Subject: 150 kg robot for trim presses

We build industrial robots and sell them through line builders, who install and service them. Several of them want a six-axis robot arm, complete with stand and gripper, to load presses that cut soft, porous car-trim blanks. We expect to sell 1,500 a year.

The arm must carry 150 kg at the flange, tool and work together, and reach 3.2 m to the wrist centre. It must turn at least 150° each way about its base, at 90°/s or faster. Its tool flange follows ISO 9409-1-160, with the 160 mm bolt circle. The arm's mounting face stands 250 mm above the floor to suit the presses. The foot, with its plugs fitted, must stay within 1.5 × 1.2 m. A 2.5 t fork truck has to carry the complete unit.

Blanks are 1,430 mm wide and 1,500 mm deep and weigh 3 to 8 kg; rate the gripper for 15 kg. Only the outer 30 mm is waste and may be marked. The gripper picks each blank from above, off supports that leave 60 mm free below its edges. On the same trip it takes the last offcut out of the press. Nothing may drop if power or air fails.

The plant gives 400 V three-phase and air at 6 bar. Mean draw should be 3 kW. The hall runs from 5 to 50 °C and is hosed down, so drives, gears and electronics need IP67. The control cabinet is ours already.

Fitters must be able to change the shoulder and elbow motors on site without taking the arm apart, and to free any axis by hand.

This is a mid-priced machine: spend on what keeps it running, not on looks. Our trade is machining and assembling heavy iron parts. We won't pay for forging or pressure-casting tools, and hole positions finer than our large mill's everyday accuracy should be avoided.

**Design reasoning**

**What full reach asks of the joints**

The worst static case is the arm stretched out level with 150 kg at the flange. I place the shoulder 320 mm ahead of the base axis and 780 mm up, with a 1,280 mm lower arm. The wrist lies 1,592.5 mm ahead of the elbow and 200 mm above it, 1,605 mm away in a straight line. At its 85° forward limit the lower arm gives 320 + 1,280 × sin 85° + 1,605 = 3,200 mm.

I estimate the upper arm at 360 kg with its centre 0.6 m from the elbow, the lower arm at 150 kg and the elbow reducer at 55 kg.

- Elbow: 150 kg at 1.8 m plus 360 kg at 0.6 m gives 4.8 kNm.
- Shoulder: payload 4.5, upper arm 6.6, lower arm and reducer 1.6, in all about 12.8 kNm.
- Base: 15 kNm of weight plus the shoulder's 17.5 kNm peak, 32.5 kNm. The most loaded of eight M24 on an 800 mm circle sees 4 × 32.5 / (8 × 0.8) = 20 kN.

**Carrying the arm without carrying ballast**

The shoulder motor gives 36 Nm. Through 249:1, 12.8 kNm needs 51 Nm just to stand still, so the weight has to be balanced.

| Choice | Taken | Alternative | Why it loses |
|---|---|---|---|
| Balance | Springs behind the shoulder | Counterweight | 8 kNm at 0.5 m needs 1.6 t, which breaks the fork-truck limit |
| Elbow drive | Motor at the elbow | Parallel link from the shoulder | Saves roughly 25 kg at the elbow, or 0.3 kNm, but adds a bar and its bearings |
| Wrist bend drive | Motor 376 mm behind the axis, spur train | Motor on the axis | Sticks out about 180 mm further on one side |
| Holding blanks | Toothed edge clamps | Suction | Porous trim leaks air |

Three nested springs have a combined rate of about 119 N/mm. They are squeezed 158 mm with the arm upright and 362 mm at full lean: 19 and 43 kN. At full lean the pull acts 185 mm from the shoulder and gives 8.0 kNm. That leaves 4.8 kNm for a 7 kNm joint. The worst lean is nearer 40° with the upper arm level: 9.93 kNm of weight less 4.07 from the springs leaves about 5.9 kNm. The middle spring is wound left-handed so that neighbouring coils can't lock together.

**One-sided lower arm**

The lower arm stands on the robot's right, leaving the left side free for the shoulder motor. The offset load, 510 kg at 0.28 m, twists it with about 1.4 kNm, so it is a hollow box, about 273 × 230 mm with 9 mm walls at mid-height. Taken as a plain box, even the full 12.8 kNm gives 18 MPa there; the hubs, with their cut-outs, are still to be checked. Two core openings in the inner face are closed by plugs.

**Six drives**

Axes 1, 2, 3, 5 and 6 use bought cycloidal reducers with their own main bearings. Axis 4 uses two spur stages, which leave its shaft hollow for the wrist cables.

| Axis | Ratio | Motor × ratio, Nm | Joint rated / peak, Nm | Speed, °/s |
|---|---|---|---|---|
| 1 | 178 | 6,410 | 3,100 / 7,800 | 100 |
| 2 | 249 | 8,960 | 7,000 / 17,500 | 90 |
| 3 | 209 | 7,520 | 4,900 / 12,250 | 90 |
| 4 | 51 | 1,405 | 1,135 / 2,500 | 170 |
| 5 | 122 | 1,560 | 1,135 / 2,500 | 120 |
| 6 | 101 | 1,290 | 600 / 1,500 | 190 |

Rated torque and top speed don't all come together. On axis 2 they would take 11 kW from a 6.6 kW motor.

Axis 5's 1,135 Nm lets 150 kg lie 0.77 m from that axis, less what the tilting unit's own weight takes. Axis 4's output mesh has 0.14 mm of backlash so that it can't bind. With the first stage that is 3.9 minutes of arc, or about 1.4 mm at the farthest side clamps with the wrist straight.

**Stops that give way first**

A 46 mm S355 pin hangs from the frame and meets a lug on the base just beyond ±170°. The drive's peak puts 24 kN on it, 135 mm below its socket: about 345 MPa, just over the 335 MPa at which S355 this thick begins to yield. A harder blow bends the pin, and one set screw releases it for replacement. But at full reach and speed the arm's 3,750 kg m² bring 5.7 kJ, which bends it some 60° and may let it slip past the lug. It must be thicker and reach deeper, sized from that energy plus the drive's push, and its socket and the lug with it. At the elbow, polyurethane blocks meet 12,250 / 0.21 = 58 kN from the drive's peak; what a full-speed swing adds isn't worked out yet. Nor is the shoulder's stop, where a 36 mm rubber buffer faces 17,500 / 0.234 = 75 kN. Buffers and lugs at both joints must be sized from the swing's energy plus the drive's push.

**Lowering a gripper over a blank**

Six clamps stand along each side of the blank, in a row 1,416 mm long over the jaws. Closed, their teeth bite 24 mm into each side of the 1,430 mm width. Open, both jaws fold 90° behind the clamp's face, leaving 12 mm beside the blank, and reach 55 mm below its middle plane. Six more clamps at the front, 187 mm higher, take the offcut. Each row has its own valve.

Springs shut the jaws and air opens them. Each jaw presses with 103 N. At an assumed friction of 0.4, the side rows hold 12 × 2 × 0.4 × 103 = 990 N. Weight and a full-speed swing of 15 kg at 4.4 m ask for 250 N.

The gripper, about 80 kg, has its centre roughly 0.98 m from axis 5. With 15 kg of work at 1.17 m that is 940 Nm, so the wrist's moment limits this tool well before 150 kg does.

**Pieces, materials and processes**

| Pieces | Material | Process and what it asks |
|---|---|---|
| Base, frame, arms, wrist bodies, balancer housing | Ductile iron | Sand casting, then machining: draft, core exits, stock on seats |
| Motor shells, gear covers, wrist covers | Aluminium A356 | Gravity die casting; 18 motor shells per robot pay for permanent moulds |
| Spur gears | 16MnCr5 | Turned, hobbed, case-hardened, ground |
| Motor shafts, crank pin, side shafts, idler pins, piston rod | 42CrMo4 | Turned and ground; rod hard-chromed |
| Tool flange, journal, axis 6 adapter | C45 | Turned and drilled |
| Balancer springs | Spring steel | Coiled, ends ground, shot-peened |
| Riser | S235 | Cut and welded; base seats milled after welding |
| Covers and cable brackets | DC01, S355 | Laser-cut, bent where needed |
| Gripper beams | 6063-T6 | Sawn slotted profile, drilled in a jig |
| Hangers and rails | 6061-T6 | Laser-cut |

Bought parts include reducers, bearings, seals, active motor parts, brakes, resolvers, air clamps and valves. None of the pieces made to drawing needs a forging or pressure-casting tool.

**Cables through and around the arm**

The motor harness rises through a 90 mm bore in axis 1, follows the lower arm and passes through the hollow axis 4 to the wrist. Air, fieldbus and 24 V for the gripper share the axis 1 bore and the lower arm, with loops outside past the balancer and round the elbow. They enter the hollow axis 4 from behind, leave it by a side port and run in conduit to the gripper. Six buttons on the frame release the brakes one at a time. When the cabinet is dead, a 24 V, 2 Ah battery that comes with each robot feeds them: with the main switch locked off, its plug takes the power cable's place on the base. The largest brake draws 0.85 A, so a charge holds it open for over two hours.

**Building and servicing it**

1. Weld and mill the riser and bolt it to its floor plate.
2. Join frame, reducer 1 and base, and set them on the riser.
3. Fit motor 1, reducer 2, the lower arm and motor 2.
4. Close the balancer in a press against 18 kN. A hydraulic tool on its lid pushes the rod out while the crank pin goes in.
5. Add the arm housing, motor 3, the axis 4 gears, motor 4 and the finished wrist.
6. Lay the harness, close the covers, fill the oil and mount the gripper.

Motors 1 to 4 each come off with four screws and sealed plugs, once the arm is propped, against the balancer's springs too, and the oil drained as needed. The wrist motors need the wrist opened. Motors 2 and 3 carry the brakes, so a slipping prop could drop the arm on a fitter: a strut that bolts across the joint and holds both ways must come with it, its size and its seats on the castings still to be worked out.

**Check against the brief**

| Target | Verdict |
|---|---|
| 3.2 m reach | Met: 3,200 mm at the forward limit |
| 150 kg at full reach | Missed with most tools, and to be tested: the elbow needs 4.8 of its 4.9 kNm with the load at the flange face; a load centred more than about 80 mm beyond it exceeds the rating, though not the peak. It needs the shoulder's 7 kNm size of reducer, 70 mm wider and some 30 kg heavier, with a larger elbow hub, housing and stops to suit, and the shoulder's sums redone |
| 15 kg gripper rating | Met by estimate only with the larger elbow reducer: 940 of 1,135 Nm on axis 5, about 4.6 kNm on axis 3 against 4.9 now and 7 then |
| ±150°, 90°/s | Met: ±170°, 100°/s |
| Tool flange | Met: eleven M12 on 160 mm |
| Mounting face 250 mm up | Met: floor plate 20, riser foot 20, walls 182 and top 28 make 250 mm |
| Foot 1.5 × 1.2 m | Met: 1.28 × 1.04 m with plugs |
| 2.5 t fork truck | Mass met at an estimated 1,870 kg, with fork openings in the riser; balance on the forks to be tested |
| Blank pick-up | Room and bite met: 24 mm bite in 30 mm of waste, 55 mm below the blank's middle plane with 60 mm free under its edges; sag of a soft blank to be tested |
| Offcut on the same trip | To be tested |
| Nothing drops | Met by calculation: brake 2 holds 14.9 kNm against 12.8 even without the springs; stopping from full speed and clamp friction to be tested |
| IP67 | To be tested; gear rooms, motors, plugs, board recess and the gripper's valve terminal are sealed, while the cable ways stay open |
| 3 kW mean, 5 to 50 °C | To be tested |
| Motor change, hand release | Motor change missed until the strut's size and seats are worked out; hand release met, as the battery feeds the buttons when the cabinet is dead, to free anyone caught; the arm and the gripper must be slung first, as axes 2 and 3 can drop once freed, and axes 4 to 6 can let the gripper swing down |
| Everyday hole positions | Missed: for example, motor 1's seat needs 0.05 mm, the arm housing's bores 0.02 to 0.05 and the gear cover's bearing seat 0.02. May these bores go to a finer machine, at extra cost? |
| Mid price | Not costed |

The other weak spot is the conduit loop at the wrist. It may run short or snag with the wrist folded and axis 6 turned far, so with this gripper the controller keeps axis 5 between -70° and 55° and axis 6 between -95° and 5°. The trip from rest to blank, press and back needs -64.5° to 49° and -90.5° to 0°. The loop is still to be tried at these limits.

**An arm that can still fall or overrun**

The model that follows has none of this yet: stronger stop pin, strut, larger elbow reducer. All three hold up its release, and so do the sums for the shoulder and elbow stops and the answer about the bores.

design.py (build123d, millimetres) builds the pieces and their assembly, and ends with product, the parts list, where each made piece names the folder of its shop programs. Its other words: bodies: what moves as one, the first standing still; joins: how the copies of a body hold; joints: a tree, each at 0 in the pose drawn; loops: pins that close a linkage; couples: gears, screws, belts and cables; springs: their two ends; order: each copy with the way it comes from, and how far; show: about six seconds of the product at work; stands: false if it is held, hung or bolted down; mounted: what a wall, door or bench holds; yearly: how many are made in a year; spec: the ratings, loads, sizes and flows of such a product; drives: what moves each axis; tools: tool points with their payload; harnesses: wires and cables with their ends, holds and runs, cut to length; tolerances: datums, sizes and fits that matter, by piece. Part 1 of 6:

FILE: design.py
"""Six-axis industrial robot, 150 kg at 3.20 m, on its riser and with its gripper frame.

Each link is built in its own frame: x forward, y to the robot's left, z up, the origin on the axis that turns it.
"""
import contextlib
import functools
import math
from types import SimpleNamespace as Sizes

from build123d import *


# ---------------------------------------------------------------- links and pose
SHOULDER_X, SHOULDER_Z, ARM_LENGTH, ELBOW_OFFSET, FOREARM, WRIST_LENGTH = 320, 780, 1280, 200, 1592.5, 200
POSE = {1: 43, 2: -41.5, 3: 36, 4: 98, 5: 49, 6: -90.5}
RANGE = {1: (-170, 170), 2: (-65, 85), 3: (-180, 70), 4: (-300, 300), 5: (-130, 130), 6: (-360, 360)}  # of the bare robot; with this gripper and its conduit the controller keeps axis 5 within -70 and 55, axis 6 within -95 and 5
SHOULDER, ELBOW, TUBE_AXIS = [(SHOULDER_X, SHOULDER_Z)], [(0, ARM_LENGTH)], [(0, ELBOW_OFFSET)]
MIDDLE = [(0, 0)]

# ---------------------------------------------------------------- fits and threads
STOCK, SLIP, PILOT_PLAY, BOND, LEAD_IN = 3, 0.05, 0.1, 0.05, 0.8
PRESS, IRON_PRESS, TIGHT, RING_FIT = 0.04, 0.06, 0.08, 0.01  # interference: up to 30 across, pins in castings, larger seats, inner rings (k5)
PITCH = {3: 0.5, 4: 0.7, 5: 0.8, 6: 1, 8: 1.25, 10: 1.5, 12: 1.75, 16: 2, 20: 2.5, 24: 3}
CLEAR = {3: 3.4, 4: 4.5, 5: 5.5, 6: 6.6, 8: 9, 10: 11, 12: 13.5, 16: 17.5, 20: 22, 24: 28}
HEAD = {3: 5.5, 4: 7, 5: 8.5, 6: 10, 8: 13, 10: 16, 12: 18, 16: 24}
KEY = {3: 2.5, 4: 3, 5: 4, 6: 5, 8: 6, 10: 8, 12: 10, 16: 14}


def polar(r, angle, centre=(0, 0)):
    return round(centre[0] + r * math.cos(math.radians(angle)), 4), round(centre[1] + r * math.sin(math.radians(angle)), 4)


def circle_of(count, d, start=0, at=MIDDLE):
    """Places evenly spaced on a bolt circle."""
    return [polar(d / 2, start + 360 * k / count, at[0]) for k in range(count)]


def about(at, spots):
    return [(at[0] + u, at[1] + v) for u, v in spots]


def four(u, v):
    return [(u, v), (-u, v), (-u, -v), (u, -v)]


def box_of(u0, u1, v0, v1):
    return [(u0, v0), (u1, v0), (u1, v1), (u0, v1)]


def meeting(a, ra, b, rb):
    """The point ra from a and rb from b, on the left of the line from a to b."""
    d = math.dist(a, b)
    return polar(ra, bearing_of(a, b) + math.degrees(math.acos((ra * ra + d * d - rb * rb) / (2 * ra * d))), a)


def bearing_of(a, b):
    return math.degrees(math.atan2(b[1] - a[1], b[0] - a[0]))


# ---------------------------------------------------------------- riser
FLOOR_PLATE, RISER_FOOT, RISER_TOP, RISER_WALL, RISER_HEIGHT = (1200, 1040, 20), (1000, 870, 20), (750, 770, 28), 20, 250
RISER_END_X, RISER_SIDE_Y, FORK_POCKET, FORK_POCKET_Y, RISER_CLAMPS = 345, 265, (190, 55), 185, four(250, 170)
STUDS = [(x, y) for y in (-388, 388) for x in (-430, -215, 0, 215, 430)] + four(455, 215)
ANCHORS, RISER_CLEAR = four(550, 475), RISER_HEIGHT - FLOOR_PLATE[2] - RISER_FOOT[2] - RISER_TOP[2]

# ---------------------------------------------------------------- cycloidal reducers, measured from the output face
R1 = Sizes(flange=480, body=410, o_ring=395, circle=448, count=16, screw=12, f0=58, f1=88, length=120, carrier=350, out_circle=305, out_count=18, out_screw=16, bore=110, crank=122, sun=150, gear=16)
R2 = Sizes(flange=395, body=345, o_ring=330, circle=371, count=32, screw=12, f0=40, f1=70, length=140, carrier=295, out_circle=236, out_count=18, out_screw=16, bore=60, crank=85, sun=36, gear=16)
R3 = Sizes(flange=325, body=280, o_ring=270, circle=303, count=16, screw=12, f0=40, f1=65, length=115, carrier=240, out_circle=190, out_count=12, out_screw=16, bore=50, crank=68, sun=32, gear=14)
R5 = Sizes(flange=221, body=182, o_ring=174, circle=204, count=16, screw=10, f0=45, f1=60, length=68, carrier=156, out_circle=104, out_count=9, out_screw=12, bore=26, crank=36, sun=24, gear=10)
R6 = Sizes(flange=184, body=150, o_ring=142, circle=168, count=12, screw=8, f0=16, f1=34, length=58, carrier=124, out_circle=78, out_count=12, out_screw=10, bore=26, crank=34, sun=20, gear=10)
RING_PINS, ECCENTRIC = 24, 1
for r in (R1, R2, R3, R5, R6):
    r.play = 0.16 if r.body > 250 else 0.1  # its spigots are e7
    r.spigot, r.posts, r.post_arc, r.out_thread, r.dowels = r.carrier, 0.4 * r.carrier, 19, 1.9 * r.out_screw, []
    r.case_bolts, r.out_bolts = circle_of(r.count, r.circle, 180 / r.count), circle_of(r.out_count, r.out_circle)
R5.spigot, R5.posts, R5.post_arc, R6.out_thread = 130, R5.out_circle / 2, 21, 16
R5.out_bolts = [polar(R5.out_circle / 2, post + step) for post in (60, 180, 300) for step in (-R5.post_arc, 0, R5.post_arc)]
R6.case_bolts = [polar(R6.circle / 2, side + step) for side in (0, 90, 180, 270) for step in ((-26, -9, 9, 26) if side % 180 else (-26, 26))]
# By friction the outputs of axes 5 and 6 hold 3860 and 2670 N m, against 2930 and 2420 from their brakes; a round and a diamond pin back each up.
R5.dowel, R5.dowels = (12, 28), [polar(54, angle) for angle in (120, 240)]
R6.dowel, R6.dowels = (8, 24), [polar(55, angle) for angle in (90, 270)]

# ---------------------------------------------------------------- servo motors, measured from the flange
LARGE = Sizes(side=174, corner=93, flange=180, tip=120, flange_t=18, circle=215, screw=12, pilot=130, stator=150, rotor=98, nose=34, stack=110, overhang=15, front=(35, 72, 17), rear=(25, 52, 15),
              seal=(35, 52, 7), core=44, shank=(22, 40), brake=(128, 45), tie_circle=166, tie=(6, 120), cup=148, shield=82, cover=30)
SMALL = Sizes(side=120, corner=64, flange=124, tip=81, flange_t=14, circle=142, screw=6, pilot=80, stator=100, rotor=66, nose=24, stack=85, overhang=12, front=(25, 52, 15), rear=(17, 40, 12),
              seal=(25, 40, 7), core=30, shank=(16, 30), brake=(84, 36), tie_circle=115, tie=(5, 100), cup=102, shield=72, cover=25)
LONG = Sizes(**{**vars(SMALL), "stack": 185, "nose": 36, "brake": (84, 51)})  # its shaft reaches up to the pinion's teeth
MOTOR_PILOT, MOTOR_FRONT_WALL, RESOLVER, RESOLVER_BORE, RESOLVER_PILOT, BRAKE_PILOT = 4, 8, (52, 16), 12, 48, 3.5
LARGE_SOCKET = Sizes(width=84, height=16, tongue=28, screws=[(-37, 0), (37, 0)])
SMALL_SOCKET = Sizes(width=44, height=21, tongue=24, screws=[(-17, -4), (17, -4)])
LONG_SOCKET = Sizes(**{**vars(SMALL_SOCKET), "width": 52, "height": 28})
SOCKET_RING, SOCKET_GROOVE, LUG_T, LUG_MOUTH = (24, 1.5), 1.15, 0.8, (0, -7, 13)
for m in (LARGE, SMALL, LONG):
    m.room = MOTOR_FRONT_WALL + m.front[2]
    m.stack_at = m.room - 6 + m.overhang  # the end winding lies round the front bearing
    m.housing = m.stack_at + m.stack + m.overhang + 8
    m.brake_at = m.housing + m.rear[2] + 3
    m.cover_at = m.housing + m.shield
    m.length = m.cover_at + m.cover
    m.socket_at = m.cover_at - 24
    m.earth_at = [(m.cup / 2 - 12, 16)]

# ---------------------------------------------------------------- spur gears: module, teeth, profile shift, face width, share of the backlash
PINION_1, WHEEL_1 = Sizes(m=2.5, z=22, x=0, b=24, lash=0.05), Sizes(m=2.5, z=110, x=0, b=22, lash=0.05, bore=130)
PINION_4, WHEEL_4A = Sizes(m=1.5, z=15, x=0.3, b=20, lash=0.04), Sizes(m=1.5, z=113, x=-0.3, b=18, lash=0.04, bore=34)
PINION_4B, WHEEL_4B = Sizes(m=3, z=14, x=0.3, b=42, lash=0.07), Sizes(m=3, z=95, x=-0.3, b=38, lash=0.07, bore=125)  # the centres may close by 0.19; fits and run-out take 0.12
PINION_5, IDLER_5 = Sizes(m=2, z=28, x=0, b=15, lash=0.05), Sizes(m=2, z=73, x=0, b=14, lash=0.05, bore=47 - PRESS / 2)
WHEEL_5 = Sizes(m=2, z=56, x=0, b=14, lash=0.05, bore=20)
WHEEL_1_Z, CENTRE_BEARING, CENTRE_BEARINGS_Z, END_PLAY = 316, (120, 150, 16), (342, 273), 0.3


def centres(a, b):
    return a.m * (a.z + b.z) / 2


# ---------------------------------------------------------------- base
BASE_BOLTS = [polar(400, corner + step) for corner in (45, 135, 225, 315) for step in (-7.5, 7.5)]
BASE_FOOT, BASE_BOLT_SEAT, BASE_DECK, CARRIER_1, BASE_TOP, BASE_REAR = 50, 32, 145, 170, 240, -420
BASE_PAD, CORNER_PAD, DRAIN_1_AT, DRAIN_1_FACE, DRAIN_D = (76, 8), 30, [(12, 157)], 270, 10
DRAIN_1_PORT = [(DRAIN_1_AT[0][0], 160)]  # through the carrier, at the bottom of the oil
LOCATORS_AT, LOCATOR_D, LOCATOR_DEPTH, LOCATOR_PLAY = BASE_BOLTS[::4], 45, 8, 0.15
STOP_RADIUS, STOP_ANGLE, STOP_PIN_D, LEVELLING_SCREWS = 320, 20, 46, four(336, 336)
SLEEVE_D, SLEEVE_BORE, BASE_TIE_X, BASE_TIE_DROP = 100, 90, -68, 70
SLEEVE_SEAL = (SLEEVE_D, 120, 12)
BOX_SCREWS, EARTH_AT = four(180, 48), [(y, 142) for y in (-60, 10, 90)]
BOX_STUD_AT, PANEL_STUD_AT, EARTH_STUD = [(200, 90)], [(62, 140)], (14, 2, 12)  # a stud's bare flange, across and thick, and its thread's length
BOX_W, BOX_DEPTH, BOX_H, BOX_MID, BOX_LIP, SHEET = 500, 156, 160, 90, 32, 3
PANEL_X, PANEL_SCREWS = BASE_REAR - BOX_DEPTH - SHEET, four(BOX_W / 2 - 22, 55)
POWER_Y, SIGNAL_Y, USER_Y, INLET, INLET_SCREW, SIGNAL_SCREW = -130, 0, 130, (80, 36), 54, 20
INLET_SCREWS_Y = [y + way * reach for y, reach in ((POWER_Y, INLET_SCREW), (SIGNAL_Y, SIGNAL_SCREW), (USER_Y, INLET_SCREW)) for way in (-1, 1)]
BACK_SHELL = 30  # seals the wires behind each socket
STEP, STEP_X, STEP_POSTS, STEP_GAP = (230, 540, 5), -510, four(45, 200), 15

# ---------------------------------------------------------------- frame
FRAME_FOOT, FRAME_DECK, CASE_2, MOTOR_2_Y, BOARD_FACE, BOARD_FLOOR = CARRIER_1 + R1.f1, 375, -105, 45, 210, 105
MOTOR_1_ANGLE = 143
MOTOR_1_AT = [polar(centres(PINION_1, WHEEL_1), MOTOR_1_ANGLE)]
STOP_PIN_AT, STOP_PIN_TOP = [polar(STOP_RADIUS, STOP_ANGLE)], 372
STOP_SOCKET, STOP_GROOVE_D, STOP_GROOVE_Z = 70, 40, 54
STOP_SCREW_AT = [(STOP_PIN_AT[0][1], STOP_PIN_TOP + STOP_GROOVE_Z)]
BOARD_BOX = (112, 318, 381, 640)
BOARD_COVER_SCREWS = [(x, z) for x in (122, 308) for z in (396, 510, 624)]
BOARD_AT, BOARD_SIZE, BOARD_POSTS, BOARD_GAP = (215, 548), (140, 120), four(64, 54), 10
BUTTONS_AT, BUTTON_BOARD, BUTTON_POSTS, BUTTON_GAP, BUTTON_PITCH = (162, 474), (50, 140), four(12, 40), 16, 20
BUTTON_THREAD, BUTTON_BEZEL, GUARD_PARTING = (12, 0.75), 17.5, 1.5
BUTTONS = [(0, BUTTON_PITCH * (2.5 - k)) for k in range(6)]
RESOLVER_PLUGS, LINK_PLUG, BATTERY_PLUG = [(x, y) for y in (48, 20) for x in (-42, -10, 22)], (24, -13), (52, -10)  # pin 1 of each
BRAKE_FEED_PLUG, BRAKE_PLUGS = (-4, 61), {(1, 2, 3): (-6.25, 20), (4, 5, 6): (-6.25, -20)}
BATTERY_AT, BATTERY, BATTERY_LID, BATTERY_SCREWS = (258, 450), (36, 52, 19), (30, 48), [(0, -38), (0, 38)]
MAST_AT, MAST_T, MAST_FOOT = (46, -76), 6, [(26, -16), (26, 16)]
MAST_SCREWS = about(MAST_AT, MAST_FOOT)
OIL_PLUG_R, SAMPLE_PLUG_AT, SAMPLE_PLUG_FACE = 110, [(45, 300)], 238
OIL_LEVEL_1, LEVEL_HOLE = WHEEL_1_Z + WHEEL_1.b - 0.5, 13  # axis 1 is filled until its level hole runs over: the spur stage is then under oil, with 0.7 litres of air above
LEVEL_PLUG_AT, LEVEL_PLUG_FACE = [(0, OIL_LEVEL_1 + LEVEL_HOLE / 2)], -252
DRAIN_2_AT, DRAIN_2_FACE = [(-22, 616)], 462
OIL_FILL_AT, SHOULDER_PLUGS = [polar(OIL_PLUG_R, MOTOR_1_ANGLE - 90, MOTOR_1_AT[0])], circle_of(4, 2 * OIL_PLUG_R, 0, SHOULDER)[:2]
TROUGH_DRAINS = [(-140, -272), (-75, -264), (-10, -258)]
GUSSET_BOSSES, LIFTING_HOLES = [((62, 562), 182), ((62, 502), 195), ((62, 405), 214), ((-22, 398), 214)], [(244, 978), (368, 986)]
GUSSET_HOLE = ([(62, 470)], 197)
HARNESS_SEAL_AT, HARNESS_SEAL_D, HARNESS_SEAL_BORE, BOARD_WALL = [(205, 442)], 50, 20, 16
BOARD_GASKET, LID_GASKET, MOTOR_GASKET = Sizes(t=2.5, gap=1.6), Sizes(t=1, gap=0.8), Sizes(t=0.5, gap=0.4)  # free and squeezed

# ---------------------------------------------------------------- balancer
PIVOT, BALANCER_Y, CRANK, CRADLE_FACE, TRUNNION_Y, TRUNNION_D = (-250, 615), -245, 190, -205, 168, 40
BRACKET_W, BRACKET_BOLT, TRUNNION_SEAT, CRANK_PIN_D, EAR_FACE = 40, 58, 50, 50, 32
BALANCER_REAR, SPRING_SEAT, BALANCER_NOSE, GUIDE_D, ROD_D, ROD_THREAD, LIFTING_EYE = -290, 185, 220, 90, 60, (36, 3), (-184, -30)
LID_SCREWS, GUIDE_SCREWS = circle_of(8, 346, 22.5), circle_of(4, 124, 45)
LID_T, JACK_HOLE, JACK_SCREWS = 20, 90, circle_of(4, 120, 45)  # the hydraulic unloading tool bolts to the four M10 of the cap
LID_BACK = BALANCER_REAR - LID_T
EYE_SHANK, ROD_LENGTH, PISTON_T, EYE_BEARING = 104, 538, 26, (40, 80, 28)
EYE_D, GREASE_WAYS = 108, (45, -45)  # inlet and outlet, which meet the groove of the bearing's outer ring
SPRINGS = [Sizes(outer=286, wire=27, coils=5.7, back=16), Sizes(outer=222, wire=22, coils=7.5, back=8), Sizes(outer=168, wire=17, coils=10, back=0)]  # back: the step that each stands on
SPRING_FREE, SPRING_STEP = 590, 8  # 19 kN with the arm upright, 43 kN at full lean
BRACKET_Y = [BALANCER_Y + way * (TRUNNION_Y + 0.5 + BRACKET_W / 2) for way in (1, -1)]
BRACKET_BOLTS = [(y, PIVOT[1] + way * BRACKET_BOLT) for y in BRACKET_Y for way in (1, -1)]
CRANK_ANGLE = bearing_of(SHOULDER[0], PIVOT)
CRANK_AT = [polar(CRANK, CRANK_ANGLE)]
EYE_AT = polar(CRANK, CRANK_ANGLE - POSE[2], SHOULDER[0])
EYE_Z = math.dist(PIVOT, EYE_AT)
PISTON_Z = EYE_Z - EYE_SHANK - ROD_LENGTH - 8
SPRING_LENGTH = SPRING_SEAT - PISTON_Z

# ---------------------------------------------------------------- lower arm: height, rear, front, outer face
ARM_ROWS = [(0, -125, 170, -335), (130, -118, 198, -368), (260, -100, 204, -386), (420, -88, 192, -392), (600, -97, 176, -395), (800, -112, 158, -396), (1000, -128, 142, -394), (1140, -142, 140, -386), (1280, -150, 148, -368)]
ARM_INNER, ARM_PARTING, HUB_FACE, CARRIER_Y, HUB_RELIEF, HUB_FLOOR = -165, -275, -150, -175, -183, -200
CORE_HOLES, CORE_HOLE_SIZE = [(12, 572), (-6, 810)], (96, 68)
ARM_BOSSES = [(86, 644), (86, 491), (-66, 644), (-62, 491)]
ARM_PANEL, ARM_BADGE, ARM_BADGE_AT = (-62, 102, 900, 985), (72, 40), (19, 364)
ARM_PADS, ARM_PAD_FACE, ARM_NOTCH, ARM_NOTCH_FLOOR = [(30, 640), (30, 720)], -402, [(187, 206)], -191
DAMPER_RADIUS, DAMPER_ANGLES, DAMPER_Y, DAMPER = 234, (-4, 32), -97, (36, 18)
STOP_3 = Sizes(rear=-50, front=0, inner=168, outer=248, top=-136, sweep=258)  # the block on the lower arm, measured from axis 3
DAMPER_3 = Sizes(length=76, width=28, height=50, plate=5, radius=210, y=-149, screws=[(0, -20), (0, 20)], overrun=1.5)  # 58 kN at the drive's peak; a crash squeezes it by 30, and it is then changed
STOPS_3 = [Sizes(lean=-end, way=way, face=side + way * (DAMPER_3.overrun + DAMPER_3.height + DAMPER_3.plate), heel=heel, root=root)
           for end, way, side, heel, root in zip(RANGE[3], (-1, 1), (STOP_3.rear, STOP_3.front), ((60, 140), (105, 110)), (-64, -44))]
ARM_CLAMP = (174, [(ARM_PARTING, 709)])
BRACKET_T, TIE_FOOT = 5, [(-22, -10), (-22, 10)]  # screws of a cable bracket, from its tongue

# ---------------------------------------------------------------- arm housing and axis 4
CASE_3, MOTOR_3_Y = CARRIER_Y + R3.f1, -4
HOUSING_FRONT, MOTOR_4_X, GEAR_FRONT, GEAR_FLOOR, GEAR_SPLIT, GEAR_LID = 200, -200, -212, -237, -265, -342
MOTOR_4_AT = [(214, 160)]
IDLER_4_AT = [meeting(TUBE_AXIS[0], centres(PINION_4B, WHEEL_4B), MOTOR_4_AT[0], centres(PINION_4, WHEEL_4A))]
GEAR_CASE = [(-160, 100), (-78, 28), (85, 28), (284, 88), (284, 280), (215, 346), (72, 380), (-74, 374), (-160, 300)]
GEAR_CASE_SCREWS = [(-139, 111), (-69, 48), (81, 48), (180, 78), (264, 160), (263, 271), (203, 327), (69, 359), (-66, 353), (-139, 289)]
GEAR_CASE_THROUGH = [GEAR_CASE_SCREWS[k] for k in (3, 5, 6, 8, 9)]  # hold the casting on the machine
GEAR_CASE_DOWELS = [(-104, 78), (235, 298)]
FRONT_BEARING, REAR_BEARING, FRONT_BEARING_X, REAR_BEARING_X = (160, 220, 38), (130, 180, 32), 140, -193
FRONT_SEAL, REAR_SEAL = (180, FRONT_BEARING[1], 15), (110, 140, 12)
IDLER_BEARING, IDLER_FRONT_X, IDLER_REAR_X = (30, 62, 16), -221, -330  # rollers, 36 kN static against 13 kN at the peak torque
TUBE_END, TUBE_FLANGE, WRIST_FLANGE, TUBE_CIRCLE, TUBE_SCREWS, TUBE_FLANGE_D, TUBE_FLANGE_T, TUBE_PILOT = -352, 625, 1035, 208, 12, 236, 30, 170
TUBE_PORT_X, TUBE_PORT_FACE = 345, 108
TUBE_BOLTS, WRIST_DOWELS = circle_of(TUBE_SCREWS, TUBE_CIRCLE, 15), [polar(TUBE_CIRCLE / 2, angle) for angle in (90, 240)]
HOUSING_TOP, ELBOW_PLUG, ELBOW_FILL, REAR_TIE_AT = 346, [(46, -104)], [(-104, 46)], (185, 128)
REAR_TIE_SCREWS = about(REAR_TIE_AT, [(v, u) for u, v in TIE_FOOT])
OUTLET, OUTLET_AT = (68, 46), (TUBE_PORT_X - 11, 0)
PORT_SCREWS, OUTLET_CLAMP = [(TUBE_PORT_X - 63, 0), (TUBE_PORT_X + 63, 0)], [(TUBE_PORT_X + 40, 0)]
WHEEL_4_X, WHEEL_4_BORE, WHEEL_KEY, WHEEL_KEY_X, WHEEL_KEY_FLOOR, LOCK_THREAD = -308, WHEEL_4B.bore, (20, 12, 70), -264, 55, (120, 2)
PRELOAD_SHIM, TAB_WASHER_T, TAB_SLOT, TAB_FLOOR = 2, 2, 14, 55.1
WHEEL_4_ROOM = 298  # as cast, 4 clear of the teeth
WHEEL_4_STOP = REAR_BEARING_X - REAR_BEARING[2] - PRELOAD_SHIM
WHEEL_4_HUB, WHEEL_KEY_ROOF = WHEEL_4_STOP - WHEEL_4_X, WHEEL_KEY_FLOOR + WHEEL_KEY[1] + 0.4
GEAR_COVER_PLUGS, TOP_BRACKET_SCREWS, ELBOW_BRACKET_SCREWS = [(0, 85), (0, 315)], [(80, 0), (160, 0)], [(-60, -140), (0, -140)]

# ---------------------------------------------------------------- wrist, measured from its centre
FORK_REAR, FORK_GAP, FORK_THROAT, GEAR_SIDE, CABLE_SIDE, TRAY_FLOOR = WRIST_FLANGE - FOREARM, 102, -275, -174, 140, 118
CARRIER_5, TILT_SIDE, GEARS_5_Y, IDLER_PIN_D, GEAR_SIDE_R = -94, 98, -177, 20, (130, 116)
INPUT_BEARING_Y = GEARS_5_Y - 16
CASE_5 = CARRIER_5 - R5.f0
IDLERS_5_AT = [(-centres(WHEEL_5, IDLER_5) - k * centres(IDLER_5, IDLER_5), 0) for k in (0, 1)]
MOTOR_5_AT = [(IDLERS_5_AT[1][0] - centres(IDLER_5, PINION_5), 0)]
PLATE_5_T, PLATE_5_SCREWS = 15, [(x, z) for x in (-392, -296) for z in (-76, 76)]
WRIST_COVER_SCREWS, WRIST_COVER_NOTCHES = ([polar(GEAR_SIDE_R[0] - rim, a) for a in (-90, -30, 30, 90)] + [(-188, way * (sum(GEAR_SIDE_R) / 2 - rim)) for way in (1, -1)]
                                           + [polar(GEAR_SIDE_R[1] - rim, a, MOTOR_5_AT[0]) for a in (90, 150, 210, 270)] for rim in (9, 5))
WRIST_COVER_DOWELS = [(-95, 117.5), (-280, -110.5)]
CABLE_COVER_SCREWS, CABLE_COVER_NOTCHES = ([(74 + out, 0), (-466 - out, 0)] + [(x, way * (z + out)) for x, z in ((-60, 78), (-270, 89)) for way in (1, -1)] for out in (0, 4.5))
JOURNAL_BEARING, JOURNAL_CIRCLE, JOURNAL_SEAT = (80, 100, 10), 104, 88
JOURNAL_D, JOURNAL_FLOAT = JOURNAL_BEARING[0] - PRESS, 1.5  # the reducer alone fixes axis 5 along its length: this inner ring slides so far each way
TILT_REAR, CARRIER_6, MOTOR_6_X, HOOD_REAR = -75, 175, 80, -238
CASE_6, ADAPTER_SEAT = CARRIER_6 - R6.f1, MOTOR_6_X
WRIST_COVER_TOP, WRIST_PLUGS, TRAY_BAR_SCREWS = -211, [(-400, 48), (-400, -48)], [(-282, 25), (-262, 25)]
HOOD_SCREWS = [(y, z) for y in (-24, 46) for z in (-77, 77)]
TOOL_FLANGE_D, TOOL_CIRCLE, TOOL_PILOT, TOOL_PIN = 200, 160, 100, 12  # ISO 9409-1-160-11-M12
GREASE_CAP, PLUGS_6_AT = (42, 7), [(109, 0)]
TOOL_PIN_AT, *TOOL_THREADS = circle_of(12, TOOL_CIRCLE, -90)
CONDUIT_D, CONDUIT_RISE, EXTENSION_CLAMPS, COVER_CLAMP, CABLE_COVER_TOP = 34.5, 28, [(17, 0), (395, 0)], [(-300, -25)], 178
CLAMP_POST = 40  # lifts the conduit over the wrist's cover

# ---------------------------------------------------------------- zero of each axis: two reamed seats, one in each link, which the calibration gauge then enters together
ZERO_SEAT = (6, 8)
ZERO_SEATS = {1: ([(0, 222)], [(0, 275)]), 2: ([(-85, SHOULDER_Z)], [(-185, 0)]), 3: ([(-190, ARM_LENGTH)], [(-95, 0)]),
              4: ([(188, ELBOW_OFFSET)], [(220, 0)]), 5: ([(0, 112)], [(0, 30)]), 6: ([(130, 0)], [(185, 0)])}

# ---------------------------------------------------------------- gripper, measured from the middle of the tool flange
GRIPPER_TILT, BEAM, BEAM_Z, SIDE_Y, SPINE_Y, SIDE_REAR, FRONT_FACE, REAR_BEAM_X = 26, (40, 80), -31, 730, 120, 100, 1740, 150
FRONT_BEAM_X, BEAM_TOP, BEAM_UNDER = FRONT_FACE - BEAM[0] / 2, BEAM_Z + BEAM[1] / 2, BEAM_Z - BEAM[1] / 2
SLOT_LIP, SLOT_DEPTH, BEAM_CORES = 4.3, 12.2, [(0, -20), (0, 20)]  # 40 mm grid, slot 8
HANGER_PITCH, HANGER_T, HANGER_OUT, HANGER_LEG, HANGER_DROP, RAIL_DROP, CLAMP_DROP = 280, 15, 108, 35, 225, 166, 205
HANGERS_X, RAIL_SCREWS, HANGER_SPARES = [275 + k * HANGER_PITCH for k in range(6)], (-7, 7), (50, 105)
FRONT_CLAMPS_Y, FRONT_CLAMP_DROP, CLAMP_SCREWS, JAW_PIVOT = [-670, -420, -170, 170, 420, 670], 38, [(0, -10), (0, 10)], (66, 9)
CLAMP_BODY, CLAMP_HEAD, JAW_TIP, JAW_TEETH, JAW_SWING = (76, 32, 40), 50, 112, (6, 4, 1.2), 90  # teeth: count, pitch and depth
WORK_KG = 15  # the gripper's rating; a blank of interior trim, 1430 wide, weighs 3 to 8 kg
DECK, DECK_T, FENCE, DECK_SCREWS_X, FRONT_FENCE_X = (SIDE_REAR, 1800), 1.5, (1450, 85, 60), (230, 830, 1430), 1600
DECK_SCREWS = [(x, y) for y in (-SIDE_Y, SIDE_Y) for x in (*DECK_SCREWS_X, FRONT_FENCE_X)]
ADAPTER_T, ADAPTER_CHEEK_Y, ADAPTER_PLATE, ADAPTER_SCREWS = 15, 60, (150, 440), [(x, y) for x in (190, 250, 380, 420) for y in (-SPINE_Y, SPINE_Y)]
ADAPTER_DOWELS, BEAM_WASHER, SPINE_X = [(220, -SPINE_Y), (220, SPINE_Y)], (9, 28, 3), (REAR_BEAM_X + FRONT_BEAM_X) / 2
ADAPTER_D, ADAPTER_UNDER, ADAPTER_CLAMP = 204, BEAM_UNDER - 10, [(190, 0)]
VALVES_AT, VALVE_SCREWS = (REAR_BEAM_X, 330), [(0, -68), (0, 68)]


# ================================================================ modelling features
# A feature runs along "X", "Y" or "Z" between two levels; places across it are (y, z), (x, z) or (x, y).
ADD, CUT = Mode.ADD, Mode.SUBTRACT
WAY = {"X": Vector(1, 0, 0), "Y": Vector(0, 1, 0), "Z": Vector(0, 0, 1)}
WAITING = []
HISTORY = []  # the feature tree of what has been built, which the shop's programs follow


def plane(axis, level):
    return {"X": Plane.YZ.offset(level), "Y": Plane.XZ.offset(-level), "Z": Plane.XY.offset(level)}[axis]


def point(axis, level, at):
    return plane(axis, level).from_local_coords((*at, 0))


def outline(corners, r=0):
    """A closed sketch. A corner is (u, v), rounded by r, or (u, v, its own radius)."""
    with BuildSketch(mode=Mode.PRIVATE) as sketch:
        Polygon(*[c[:2] for c in corners], align=None)
        radii = [c[2] if len(c) > 2 else r for c in corners]
        for radius in sorted(set(radii) - {0}):
            fillet([sketch.vertices().sort_by_distance((*c[:2], 0))[0] for c, own in zip(corners, radii) if own == radius], radius)
    return sketch.sketch


def oval(length, width, at=(0, 0), turn=0):
    with BuildSketch(mode=Mode.PRIVATE) as sketch:
        with Locations(at):
            SlotOverall(length, width, rotation=turn)
    return sketch.sketch


@contextlib.contextmanager
def at_once():
    """Adds or cuts the features within as one operation."""
    WAITING.append({ADD: [], CUT: []})
    yield
    for mode, solids in WAITING.pop().items():
        if solids:
            add(solids, mode=mode)


def apply(solids, mode):
    if WAITING:
        WAITING[-1][mode] += solids
    else:
        add(solids, mode=mode)


def combine(solids, mode=ADD):
    apply(solids, mode)
    HISTORY.append(Sizes(kind="body", solids=solids, mode=mode))


def prism(axis, sketches, start, end, mode=ADD):
    sketches = sketches if isinstance(sketches, list) else [sketches]
    combine([extrude(plane(axis, start) * s, abs(end - start), dir=WAY[axis] * math.copysign(1, end - start), mode=Mode.PRIVATE) for s in sketches], mode)


def blend(axis, sections, mode=ADD, ruled=True, turns=(0,)):
    """A loft through (level, sketch) sections, repeated at each turn about Z."""
    solid = loft([plane(axis, level) * sketch for level, sketch in sections], ruled=ruled, mode=Mode.PRIVATE)
    combine([solid.rotate(Axis.Z, turn) for turn in turns], mode)


def spun(axis, profile, at):
    half = Plane(origin=(0, 0, 0), x_dir=plane(axis, 0).x_dir, z_dir=plane(axis, 0).x_dir.cross(WAY[axis]))
    solid = revolve(half * outline(profile), Axis((0, 0, 0), WAY[axis]), mode=Mode.PRIVATE)
    return [Pos(point(axis, 0, spot)) * solid for spot in at]


def round_body(axis, profile, at=MIDDLE, mode=ADD):
    """A body of revolution from (radius, level[, corner radius]) points."""
    combine(spun(axis, profile, at), mode)


def disc(axis, d, start, end, at=MIDDLE, mode=ADD, end_d=None, edge=0):
    round_body(axis, [(0, start), (d / 2, start), ((end_d or d) / 2, end, edge), (0, end)], at, mode)


def stage(name, builder):
    """Keeps the piece as it stands: its "skin" before the cored rooms, its "blank" before machining."""
    HISTORY.append(Sizes(kind=name, shape=builder.part))


def face_off(axis, corners, top, bottom):
    """Mills all that stands within the corners down from top to bottom."""
    apply([extrude(plane(axis, top) * outline(corners, 10), abs(top - bottom), dir=WAY[axis] * math.copysign(1, bottom - top), mode=Mode.PRIVATE)], CUT)
    HISTORY.append(Sizes(kind="face", axis=axis, corners=corners, top=top, bottom=bottom))


def seat(axis, d, top, bottom, at=MIDDLE, fit=False, lead=True):
    """A milled round pocket, bore or spot face. One that fits is finished, and has a lead-in at top."""
    way = math.copysign(LEAD_IN, bottom - top)
    mouth = [(d / 2 + LEAD_IN, top), (d / 2, top + way)] if fit and lead else [(d / 2, top)]
    apply(spun(axis, [(0, top), *mouth, (d / 2, bottom), (0, bottom)], at), CUT)
    HISTORY.append(Sizes(kind="seat", axis=axis, d=d, top=top, bottom=bottom, at=at, fit=fit, lead=lead))


def drilled(axis, d, top, bottom, at, blind=False, ream=False, cone=0.18):
    tip = math.copysign(cone * d, bottom - top) * blind
    apply(spun(axis, [(0, top), (d / 2, top), (d / 2, bottom), (0, bottom + tip)], at), CUT)
    HISTORY.append(Sizes(kind="hole", axis=axis, d=d, top=top, bottom=bottom, at=at, blind=blind, ream=ream, tap=0, lean=0))


def tapped(axis, m, top, bottom, at, blind=True, pitch=None, lean=0):
    """A thread from top to bottom, leaning about Y if need be; a blind one is drilled two pitches deeper."""
    pitch, way = pitch or PITCH[m], math.copysign(1, bottom - top)
    core, end = round(m - pitch + 0.001, 1), bottom + way * 2 * pitch * blind
    floor = [(core / 2, bottom), (core / 2, end), (0, end + way * 0.18 * core * (core <= 25))] if blind else [(0, bottom)]
    apply([s.rotate(Axis.Y, lean) if lean else s for s in spun(axis, [(0, top), (m / 2, top), (m / 2, bottom), *floor], at)], CUT)
    HISTORY.append(Sizes(kind="hole", axis=axis, d=core, top=top, bottom=end, at=at, blind=blind, ream=False, tap=m, pitch=pitch, thread=bottom, lean=lean))


def zero_seat(axis, face, at):
    drilled(axis, ZERO_SEAT[0], face, face - math.copysign(ZERO_SEAT[1], face), at, blind=True, ream=True)


def steps(start, *lands, bore=False, lead=LEAD_IN):
    """The contour of a stepped shaft or bore from (diameter, end level) lands, with a chamfer on each free edge."""
    points, out = [], -1 if bore else 1
    for k, (d, end) in enumerate(lands):
        for level, way, other in ((start, 1, lands[k - 1][0] if k else None), (end, -1, lands[k + 1][0] if k + 1 < len(lands) else None)):
            size = lead if other is None else min(lead, 0.4 * out * (d - other))
            points += [(d / 2 - out * size, level), (d / 2, level + way * size)][::way] if size > 0.2 and d else [(d / 2, level)]
        start = end
    return points


def turned(outside, inside=None, axis="Z"):
    """A piece turned from bar between its outer contour and its bore's."""
    bore = inside or [(0, outside[0][1]), (0, outside[-1][1])]
    bore = [p for k, p in enumerate(bore) if p[0] or not inside or any(q[0] for q in bore[max(k - 1, 0):k + 2])]
    add(spun(axis, outside + bore[::-1], MIDDLE))
    HISTORY.append(Sizes(kind="turned", axis=axis, outside=outside, inside=inside))


def turn_down(axis, contour, inside=False):
    """Turns or bores a casting to a contour that begins at the free end."""
    beyond = 0 if inside else 150
    apply(spun(axis, [(beyond, contour[0][1]), *contour, (beyond, contour[-1][1])], MIDDLE), CUT)
    HISTORY.append(Sizes(kind="contour", axis=axis, contour=contour, inside=inside))


def bore_out(axis, mouth, land):
    """Bores a seat of (diameter, floor level) with a lead-in at its mouth."""
    r, floor = land[0] / 2, land[1]
    turn_down(axis, [(r + LEAD_IN, mouth), (r, mouth + math.copysign(LEAD_IN, floor - mouth)), (r, floor)], inside=True)


def face_end(axis, top, bottom):
    apply(spun(axis, box_of(0, 150, top, bottom), MIDDLE), CUT)
    HISTORY.append(Sizes(kind="end", axis=axis, top=top, bottom=bottom))


def grown(corners, by):
    """Anticlockwise corners with every side moved outward."""
    out = []
    for a, b, c in zip(corners[-1:] + corners, corners, corners[1:] + corners[:1]):
        first, second = bearing_of(a, b), bearing_of(b, c)
        turn = (second - first + 180) % 360 - 180
        out.append(polar(by / math.cos(math.radians(turn / 2)), first + turn / 2 - 90, b))
    return out


def keyseat(axis, width, length, at, top, bottom):
    apply([extrude(plane(axis, top) * oval(length, width, at), abs(top - bottom), dir=WAY[axis] * math.copysign(1, bottom - top), mode=Mode.PRIVATE)], CUT)
    HISTORY.append(Sizes(kind="keyseat", axis=axis, width=width, length=length, at=[at], top=top, bottom=bottom))


def pierced(sketch, *patterns, windows=()):
    """A sketch less windows and (diameter, places) patterns of holes."""
    with BuildSketch(mode=Mode.PRIVATE) as blank:
        add(sketch)
        for d, places in patterns:
            with Locations(*places):
                Circle(d / 2, mode=CUT)
        for window in windows:
            add(window, mode=CUT)
    return blank.sketch


def round_sketch(d, at=(0, 0)):
    with BuildSketch(mode=Mode.PRIVATE) as sketch:
        with Locations(at):
            Circle(d / 2)
    return sketch.sketch


def bend_radius(t):
    return t if t < 5 else round(1.6 * t)


def sheet(t, *legs):
    """Sheet on z = 0. Each further leg follows the one before along its own x, after a square bend upward."""
    place, solids, outer = Location(), [], bend_radius(t) + t
    for leg, following in zip(legs, (*legs[1:], None)):
        solids.append(place * extrude(leg, t, dir=(0, 0, 1), mode=Mode.PRIVATE))
        if following:
            edge = leg.edges().sort_by(Axis.X)[-1]
            end, y0, y1 = edge.center().X, *sorted(v.Y for v in edge.vertices())
            solids.append(place * revolve(plane("X", end) * outline(box_of(y0, y1, 0, t)), Axis((end, 0, outer), (0, -1, 0)), 90, mode=Mode.PRIVATE))
            place = place * Pos(end + outer, 0, outer) * Rot(0, -90, 0)
    add(solids)
    HISTORY.append(Sizes(kind="sheet", t=t, legs=legs))


def teeth(gear, start):
    """Cuts involute teeth of 20 degrees into a blank along z; a tooth is centred on +x."""
    pitch, angle = gear.m * gear.z / 2, math.radians(20)
    base, root, tip = pitch * math.cos(angle), pitch - gear.m * (1.25 - gear.x), pitch + gear.m * (1.1 + gear.x)
    thickness = gear.m * (math.pi / 2 + 2 * gear.x * math.tan(angle)) - gear.lash

    def half_tooth(r):
        roll = math.acos(min(base / r, 1))
        return math.degrees(thickness / (2 * pitch) + math.tan(angle) - angle - math.tan(roll) + roll)
    low, edges = max(base, root), []
    for k in range(gear.z):
        middle = 360 * k / gear.z
        rising, falling = ([polar(r, middle + way * half_tooth(r)) for r in (root, low, (low + tip) / 2 - 0.1 * gear.m, tip)] for way in (-1, 1))
        edges += [Edge.make_three_point_arc(*rising[1:]), Edge.make_line(rising[-1], falling[-1]), Edge.make_three_point_arc(*falling[:0:-1])]
        edges += [Edge.make_line(*flank[:2]) for flank in (rising, falling) if low > root]
        edges.append(Edge.make_line(falling[0], polar(root, 360 * ((k + 1) % gear.z) / gear.z - half_tooth(root))))
    gaps = Face(Wire.make_circle(tip + 2), [Wire(edges)])
    apply([Solid.extrude(Pos(0, 0, start) * gaps, (0, 0, gear.b))], CUT)
    HISTORY.append(Sizes(kind="teeth", gear=gear, start=start))


def tip_d(gear):
    return gear.m * (gear.z + 2 + 2 * gear.x)


# ================================================================ base and frame
def make_base():
    corners = (0, 90, 180, 270)
    with BuildPart() as base:
        round_body("Z", [(0, 12), (342, 12), (338, 116, 14), (274, 152, 10), (257, BASE_TOP, 4), (246, BASE_TOP, 3), (243, 206, 4), (238, CARRIER_1 + 8, 8), (0, CARRIER_1 + 8)])
        foot = [(170, 170), (372, 208), (372, 345), (345, 372), (208, 372)]
        blend("Z", [(BASE_PAD[1], outline(foot, 16)), (BASE_FOOT - 4, outline(grown(foot, -1.5), 15)), (BASE_FOOT, outline(grown(foot, -5), 12))], turns=corners)
        disc("Z", BASE_PAD[0], BASE_PAD[1] + 1, -STOCK, BASE_BOLTS, end_d=BASE_PAD[0] - 2)
        disc("Z", CORNER_PAD, BASE_PAD[1] + 1, -STOCK, LEVELLING_SCREWS, end_d=CORNER_PAD - 2)
        apron = [(12, 240, 356), (52, 232, 354), (104, 168, 351), (111, 158, 344)]
        blend("Z", [(z, outline([(-half * 0.7, 200), (half * 0.7, 200), (half, face - 12, 8), (0, face + 4, 1200), (-half, face - 12, 8)])) for z, half, face in apron], turns=corners)
        rib = extrude(Plane.XZ * outline([(252, 118), (326, 118), (324, 152, 9), (252, 178)]), 16, both=True, mode=Mode.PRIVATE)
        rib = rib.fillet(6, [e for e in rib.edges() if abs(e.center().Y) > 15 and e.center().Z > 120 and e.center().X > 260])
        combine([rib.rotate(Axis.Z, turn) for turn in range(5, 360, 15) if turn not in (155, 170, 185, 200)])
        blend("Z", [(100, outline(box_of(280, 352, -34, 34), 12)), (258, outline(box_of(298, 344, -20, 20), 10)), (265, outline(box_of(304, 338, -14, 14), 6))], turns=[STOP_ANGLE + 180])
        blend("Z", [(12, outline(box_of(BASE_REAR - 5, -255, -200, 200), 12)), (158, outline(box_of(BASE_REAR - 2.5, -255, -195, 195), 12)), (168, outline(box_of(BASE_REAR + 5, -255, -185, 185), 10))])
        stage("skin", base)
        round_body("Z", [(0, -30), (328, -30), (324, 104, 14), (254, BASE_DECK - STOCK, 30), (0, BASE_DECK - STOCK)], mode=CUT)
        prism("X", outline(box_of(-150, 150, 26, 134), 20), -240, BASE_REAR - 40, CUT)  # cable tunnel
        stage("blank", base)
        with at_once():
            face_off("Z", four(460, 460), -STOCK, 0)
            seat("Z", 364, BASE_DECK - STOCK, BASE_DECK)
            tapped("Z", 8, BASE_DECK, BASE_DECK + 16, about((BASE_TIE_X, 0), TIE_FOOT))
            seat("Z", 400, CARRIER_1 + 8, CARRIER_1 + 6)
            seat("Z", R1.carrier, CARRIER_1 + 6, CARRIER_1, fit=True)
            seat("Z", SLEEVE_D, CARRIER_1, BASE_DECK - STOCK, fit=True)
            drilled("Z", CLEAR[16], CARRIER_1, BASE_DECK - STOCK, R1.out_bolts)
            seat("Z", 58, BASE_FOOT + 30, BASE_BOLT_SEAT, BASE_BOLTS)
            seat("Z", CLEAR[24], BASE_BOLT_SEAT, -0.5, BASE_BOLTS)
            seat("Z", LOCATOR_D, 0, 14, LOCATORS_AT, fit=True)
            drilled("Z", DRAIN_D, CARRIER_1, DRAIN_1_AT[0][1] - 2, DRAIN_1_PORT, blind=True)
            tapped("Y", 16, DRAIN_1_FACE + 14, DRAIN_1_FACE - 12, DRAIN_1_AT, pitch=1.5)
            drilled("Y", DRAIN_D + 1, DRAIN_1_FACE - 12, DRAIN_1_PORT[0][1], DRAIN_1_AT, blind=True, cone=0.3)
            zero_seat("X", 262, ZERO_SEATS[1][0])
            tapped("Z", 16, BASE_FOOT, 22, four(292, 346) + four(346, 292))  # for fork pockets
            tapped("Z", 12, BASE_FOOT, 0, LEVELLING_SCREWS, blind=False)
            face_off("X", box_of(-260, 260, -60, 240), BASE_REAR - 6, BASE_REAR)
            tapped("X", 6, BASE_REAR, BASE_REAR + 14, about((0, BOX_MID), BOX_SCREWS) + EARTH_AT)
    return base.part


def stop_lug(angle, back, reach=246):
    """A lug on the shoulder whose working face lies at that lean of the lower arm, braced over back degrees."""
    return outline([polar(r, 90 - a, SHOULDER[0]) + (edge,) for r, a, edge in ((180, angle, 0), (reach, angle, 5), (reach, angle + back * 0.3, 20), (180, angle + back, 0))])

def make_frame():
    x0, x1, z0, z1 = BOARD_BOX
    damper = math.degrees(DAMPER[1] / DAMPER_RADIUS) + 1.5
    with BuildPart() as frame:
        round_body("Z", [(0, FRAME_FOOT - STOCK), (243, FRAME_FOOT - STOCK), (245, 320, 12), (262, 345, 12), (263, FRAME_DECK + STOCK, 8), (0, FRAME_DECK + STOCK)])
        column = [(325, 100, 205, -125, 110, 30), (400, 100, 332, -122, 100, 40), (490, 104, 396, -103, 90, 40), (590, 114, 456, -101, 84, 36), (700, 140, 484, -100, 78, 30)]
        blend("Z", [(z, outline(box_of(*sides), r)) for z, *sides, r in column], ruled=False)
        round_body("Y", [(0, CASE_2 - STOCK), (199, CASE_2 - STOCK), (202, 5, 80), (188, 62, 40), (172, 88, 8), (0, 88)], SHOULDER)
        gusset = [(345, -105, 135, 186, 214), (470, -18, 150, 168, 196), (640, 66, 170, 104, 158), (800, 138, 200, 40, 84)]
        blend("Z", [(z, outline(box_of(*sides), 10)) for z, *sides in gusset])
        blend("Y", [(60, outline(box_of(x0 - 4, x1 + 14, z0 - 12, z1 + 8), 24)), (BOARD_FACE + STOCK, outline(box_of(x0, x1, z0, z1), 18))])
        bowl = [(316, [(-150, -90), (-150, -190), (-20, -250), (150, -190), (200, -90)]), (372, [(-198, -90), (-198, -335), (-20, -296), (185, -222), (262, -90)]), (412, [(-198, -90), (-198, -408), (-20, -318), (200, -234), (290, -90)])]
        blend("Z", [(z, outline([(*c, r) for c, r in zip(corners, (10, 16, 120, 120, 10))])) for z, corners in bowl])
        with at_once():
            for spot, face in GUSSET_BOSSES:
                disc("Y", 38, face - 26, face + STOCK, [spot], end_d=32)
            disc("Z", 72, STOP_PIN_TOP - STOCK, 470, STOP_PIN_AT, end_d=66, edge=25)
            prism("Y", outline([(215, 940), (405, 940), (398, 1004), (300, 1004), (222, 992)], 10), -62, -18)
            prism("Y", [stop_lug(RANGE[2][1] + DAMPER_ANGLES[1] + damper, 26), stop_lug(RANGE[2][0] + DAMPER_ANGLES[0] - damper, -26)], -104, -58)
            cradle = [(-39, 350, 0), (-39, 695, 6), (-77, 695, 6), (-72, 520, 40), (-160, 420, 60), (-330, 420, 60), (-418, 520, 40), (-413, 695, 6), (-456, 695, 10), (-462, 470, 50), (-350, 368, 60), (-170, 350, 0)]
            prism("X", outline(cradle), CRADLE_FACE + 2, CRADLE_FACE + 44)
            prism("X", [outline(box_of(y0, y0 + 36, 534, 692), 4) for y0 in (-72, -454)], CRADLE_FACE - STOCK, CRADLE_FACE + 4)
        prism("Y", outline([(-170, 370), (-70, 370), (-70, 470, 20), (-170, 680)]), -76, -52)
        brace = [(40, [(-290, 367), (-290, 418), (-332, 418), (-420, 520), (-417, 650), (-454, 650), (-458, 478), (-348, 372)]),
                 (90, [(-270, 350), (-270, 420), (-330, 422), (-394, 490), (-402, 500), (-420, 496), (-420, 452), (-330, 362)]),
                 (200, [(-250, 350), (-262, 404), (-272, 412), (-282, 416), (-292, 416), (-304, 408), (-298, 392), (-272, 356)])]
        blend("X", [(CRADLE_FACE + x, outline(corners, 4)) for x, corners in brace])  # takes the balancer's pull from the outer post
        disc("Z", 2 * LARGE.tip + 5, FRAME_DECK + STOCK, 520, MOTOR_1_AT, CUT)
        stage("skin", frame)
        with at_once():
            round_body("Z", [(0, 200), (R1.body / 2 - STOCK, 200), (R1.body / 2 - STOCK, 296), (226, 304, 6), (228, 342, 8), (51, 342), (51, 400), (0, 400)], mode=CUT)  # gear room of axis 1
            round_body("Y", [(0, -150), (R2.body / 2 - STOCK, -150), (R2.body / 2 - STOCK, -8, 8), (146, 15, 10), (0, 15)], SHOULDER, CUT)  # gear room of axis 2
            recess = [(y, outline([polar(r, a, SHOULDER[0]) + (r * 0.9,) for a in range(-15, 196, 30)] + [(205, 652, 25), (435, 652, 25)])) for y, r in ((MOTOR_2_Y + STOCK, 152), (170, 172))]
            blend("Y", recess, CUT)
            blend("Y", [(-80, outline([(348, 480), (436, 594), (348, 594)], 10)), (30, outline([(346, 470), (444, 600), (346, 600)], 10)), (130, outline([(345, 455), (488, 644), (345, 644)], 10))], CUT)
            prism("Z", outline([(-160, -84, 6), (-160, -300, 20), (-20, -276, 100), (172, -208, 60), (216, -134, 8), (92, -134, 10), (92, -84, 6)]), FRAME_DECK + STOCK, 450, CUT)
            blend("Y", [(BOARD_FLOOR + STOCK, outline(box_of(x0 + 24, x1 - 24, z0 + 13, z1 - 16), 14)), (250, outline(box_of(x0 + 20, x1 - 20, z0 + 10, z1 - 12), 14))], CUT)  # board recess
        with at_once():
            prism("Y", outline(box_of(138, 262, 398, 478), 16), BOARD_FLOOR + STOCK - BOARD_WALL, 60, CUT)
            prism("Y", outline([(118, 366), (262, 366), (330, 440), (330, 592), (132, 592)], 16), 72, -86, CUT)
            prism("X", outline(box_of(-30, 66, 450, 580), 30), 80, 150, CUT)  # cable window
        prism("Y", outline([(136, 570), (280, 570), (280, 596), (224, 618), (158, 684)], 8), -64, 64, CUT)
        prism("Y", outline(box_of(180, 328, 560, 636), 12), 30, 66, CUT)
        disc("Y", HARNESS_SEAL_D - 2 * STOCK, 80, BOARD_FLOOR + 10, HARNESS_SEAL_AT, CUT)
        disc("Z", 71, STOP_PIN_TOP + 10, STOP_PIN_TOP + STOP_SOCKET + 14, STOP_PIN_AT, end_d=69, edge=10)  # keeps the stop pin's socket out of the board recess
        stage("blank", frame)
        with at_once():
            seat("Z", R1.flange + 10, FRAME_FOOT - STOCK, FRAME_FOOT)
            seat("Z", R1.body, FRAME_FOOT, 298, fit=True)
            roof = CENTRE_BEARINGS_Z[0] + CENTRE_BEARING[2] + END_PLAY
            seat("Z", CENTRE_BEARING[1], CENTRE_BEARINGS_Z[0], roof, fit=True)
            seat("Z", 138, roof, roof + 1)
            seat("Z", 108, roof + 1, 366)
            tapped("Z", 12, FRAME_FOOT, FRAME_FOOT + 28, R1.case_bolts)
            seat("Z", 54, STOP_PIN_TOP - 16, STOP_PIN_TOP, STOP_PIN_AT)
            seat("Z", STOP_PIN_D, STOP_PIN_TOP, STOP_PIN_TOP + STOP_SOCKET, STOP_PIN_AT, fit=True)
            tapped("X", 10, STOP_PIN_AT[0][0] + 36, STOP_PIN_AT[0][0] + 21, STOP_SCREW_AT, blind=False)
            seat("Z", 2 * LARGE.tip + 2, FRAME_DECK + STOCK, FRAME_DECK, MOTOR_1_AT)
            seat("Z", LARGE.pilot, FRAME_DECK, FRAME_DECK - 5, MOTOR_1_AT, fit=True)
            seat("Z", 70, FRAME_DECK - 5, 340, MOTOR_1_AT)
            seat("Z", SLEEVE_SEAL[1], FRAME_DECK + STOCK, 364, fit=True)
            tapped("Z", 12, FRAME_DECK, FRAME_DECK - 22, circle_of(4, LARGE.circle, MOTOR_1_ANGLE + 45, MOTOR_1_AT))
            tapped("Z", 16, FRAME_DECK, 340, OIL_FILL_AT, blind=False, pitch=1.5)
            tapped("Z", 8, FRAME_DECK + STOCK, FRAME_DECK - 12, MAST_SCREWS)
            drilled("Z", 10, FRAME_DECK + STOCK, 325, TROUGH_DRAINS)
        with at_once():
            seat("Y", 404, CASE_2 - STOCK, CASE_2, SHOULDER)
            seat("Y", R2.body, CASE_2, -33, SHOULDER, fit=True)
            tapped("Y", 12, CASE_2, CASE_2 + 28, about(SHOULDER[0], R2.case_bolts))
            face_off("Y", box_of(x0 - 12, x1 + 12, z0 - 2, z1 + 12), BOARD_FACE + STOCK, BOARD_FACE)
            for spot, face in GUSSET_BOSSES:
                seat("Y", 36, face + STOCK, face, [spot])
                tapped("Y", 12, face, face - 16, [spot])
            seat("Y", 28, SAMPLE_PLUG_FACE + 10, SAMPLE_PLUG_FACE, SAMPLE_PLUG_AT)
            tapped("Y", 16, SAMPLE_PLUG_FACE, 196, SAMPLE_PLUG_AT, blind=False, pitch=1.5)
            seat("Y", HARNESS_SEAL_D, BOARD_FLOOR + STOCK, BOARD_FLOOR + STOCK - BOARD_WALL - 1, HARNESS_SEAL_AT, fit=True)
            drilled("Y", 13, -18, -62, LIFTING_HOLES)
            tapped("Y", 8, GUSSET_HOLE[1], GUSSET_HOLE[1] - 13, GUSSET_HOLE[0])
            tapped("Y", 6, BOARD_FACE, BOARD_FACE - 14, BOARD_COVER_SCREWS)
            tapped("Y", 4, BOARD_FLOOR + STOCK, BOARD_FLOOR - 7, about(BOARD_AT, BOARD_POSTS))
            seat("Y", 2 * LARGE.tip + 8, MOTOR_2_Y + STOCK, MOTOR_2_Y, SHOULDER)
            seat("Y", LARGE.pilot, MOTOR_2_Y, MOTOR_2_Y - 5, SHOULDER, fit=True)
            seat("Y", 70, MOTOR_2_Y - 5, 13, SHOULDER)
            tapped("Y", 12, MOTOR_2_Y, MOTOR_2_Y - 21, circle_of(4, LARGE.circle, 45, SHOULDER))
            tapped("Y", 16, MOTOR_2_Y, 13, SHOULDER_PLUGS, blind=False, pitch=1.5)
            for y in BRACKET_Y:
                face_off("X", box_of(y - 45, y + 45, 525, 720), CRADLE_FACE - STOCK, CRADLE_FACE)
            tapped("X", 16, CRADLE_FACE, CRADLE_FACE + 30, BRACKET_BOLTS)
            tapped("X", 16, DRAIN_2_FACE + 12, DRAIN_2_FACE - 12, DRAIN_2_AT, pitch=1.5)
            drilled("X", 13, DRAIN_2_FACE - 12, SHOULDER_X + 5, DRAIN_2_AT, blind=True, cone=0.3)
            tapped("X", 16, LEVEL_PLUG_FACE - 11, LEVEL_PLUG_FACE + 12, LEVEL_PLUG_AT, pitch=1.5)
            drilled("X", LEVEL_HOLE, LEVEL_PLUG_FACE + 12, LEVEL_PLUG_FACE + 40, LEVEL_PLUG_AT, blind=True, cone=0.3)
            zero_seat("X", 244, ZERO_SEATS[1][1])
            zero_seat("X", SHOULDER_X + 200, ZERO_SEATS[2][0])
    return frame.part


# ================================================================ lower arm
def arm_section(rear, front, outer, wall=0):
    """Flat flanks with broad chamfers, drafted both ways from the parting."""
    corners = [(rear, ARM_PARTING), (rear + 4, outer + 30), (rear + 34, outer), (front - 34, outer), (front - 4, outer + 30), (front, ARM_PARTING), (front - 4, ARM_INNER - 26), (front - 30, ARM_INNER),
               (rear + 30, ARM_INNER), (rear + 4, ARM_INNER - 26)]
    return outline([(*c, 0 if k % 5 == 0 else 18 - wall) for k, c in enumerate(grown(corners, -wall))])
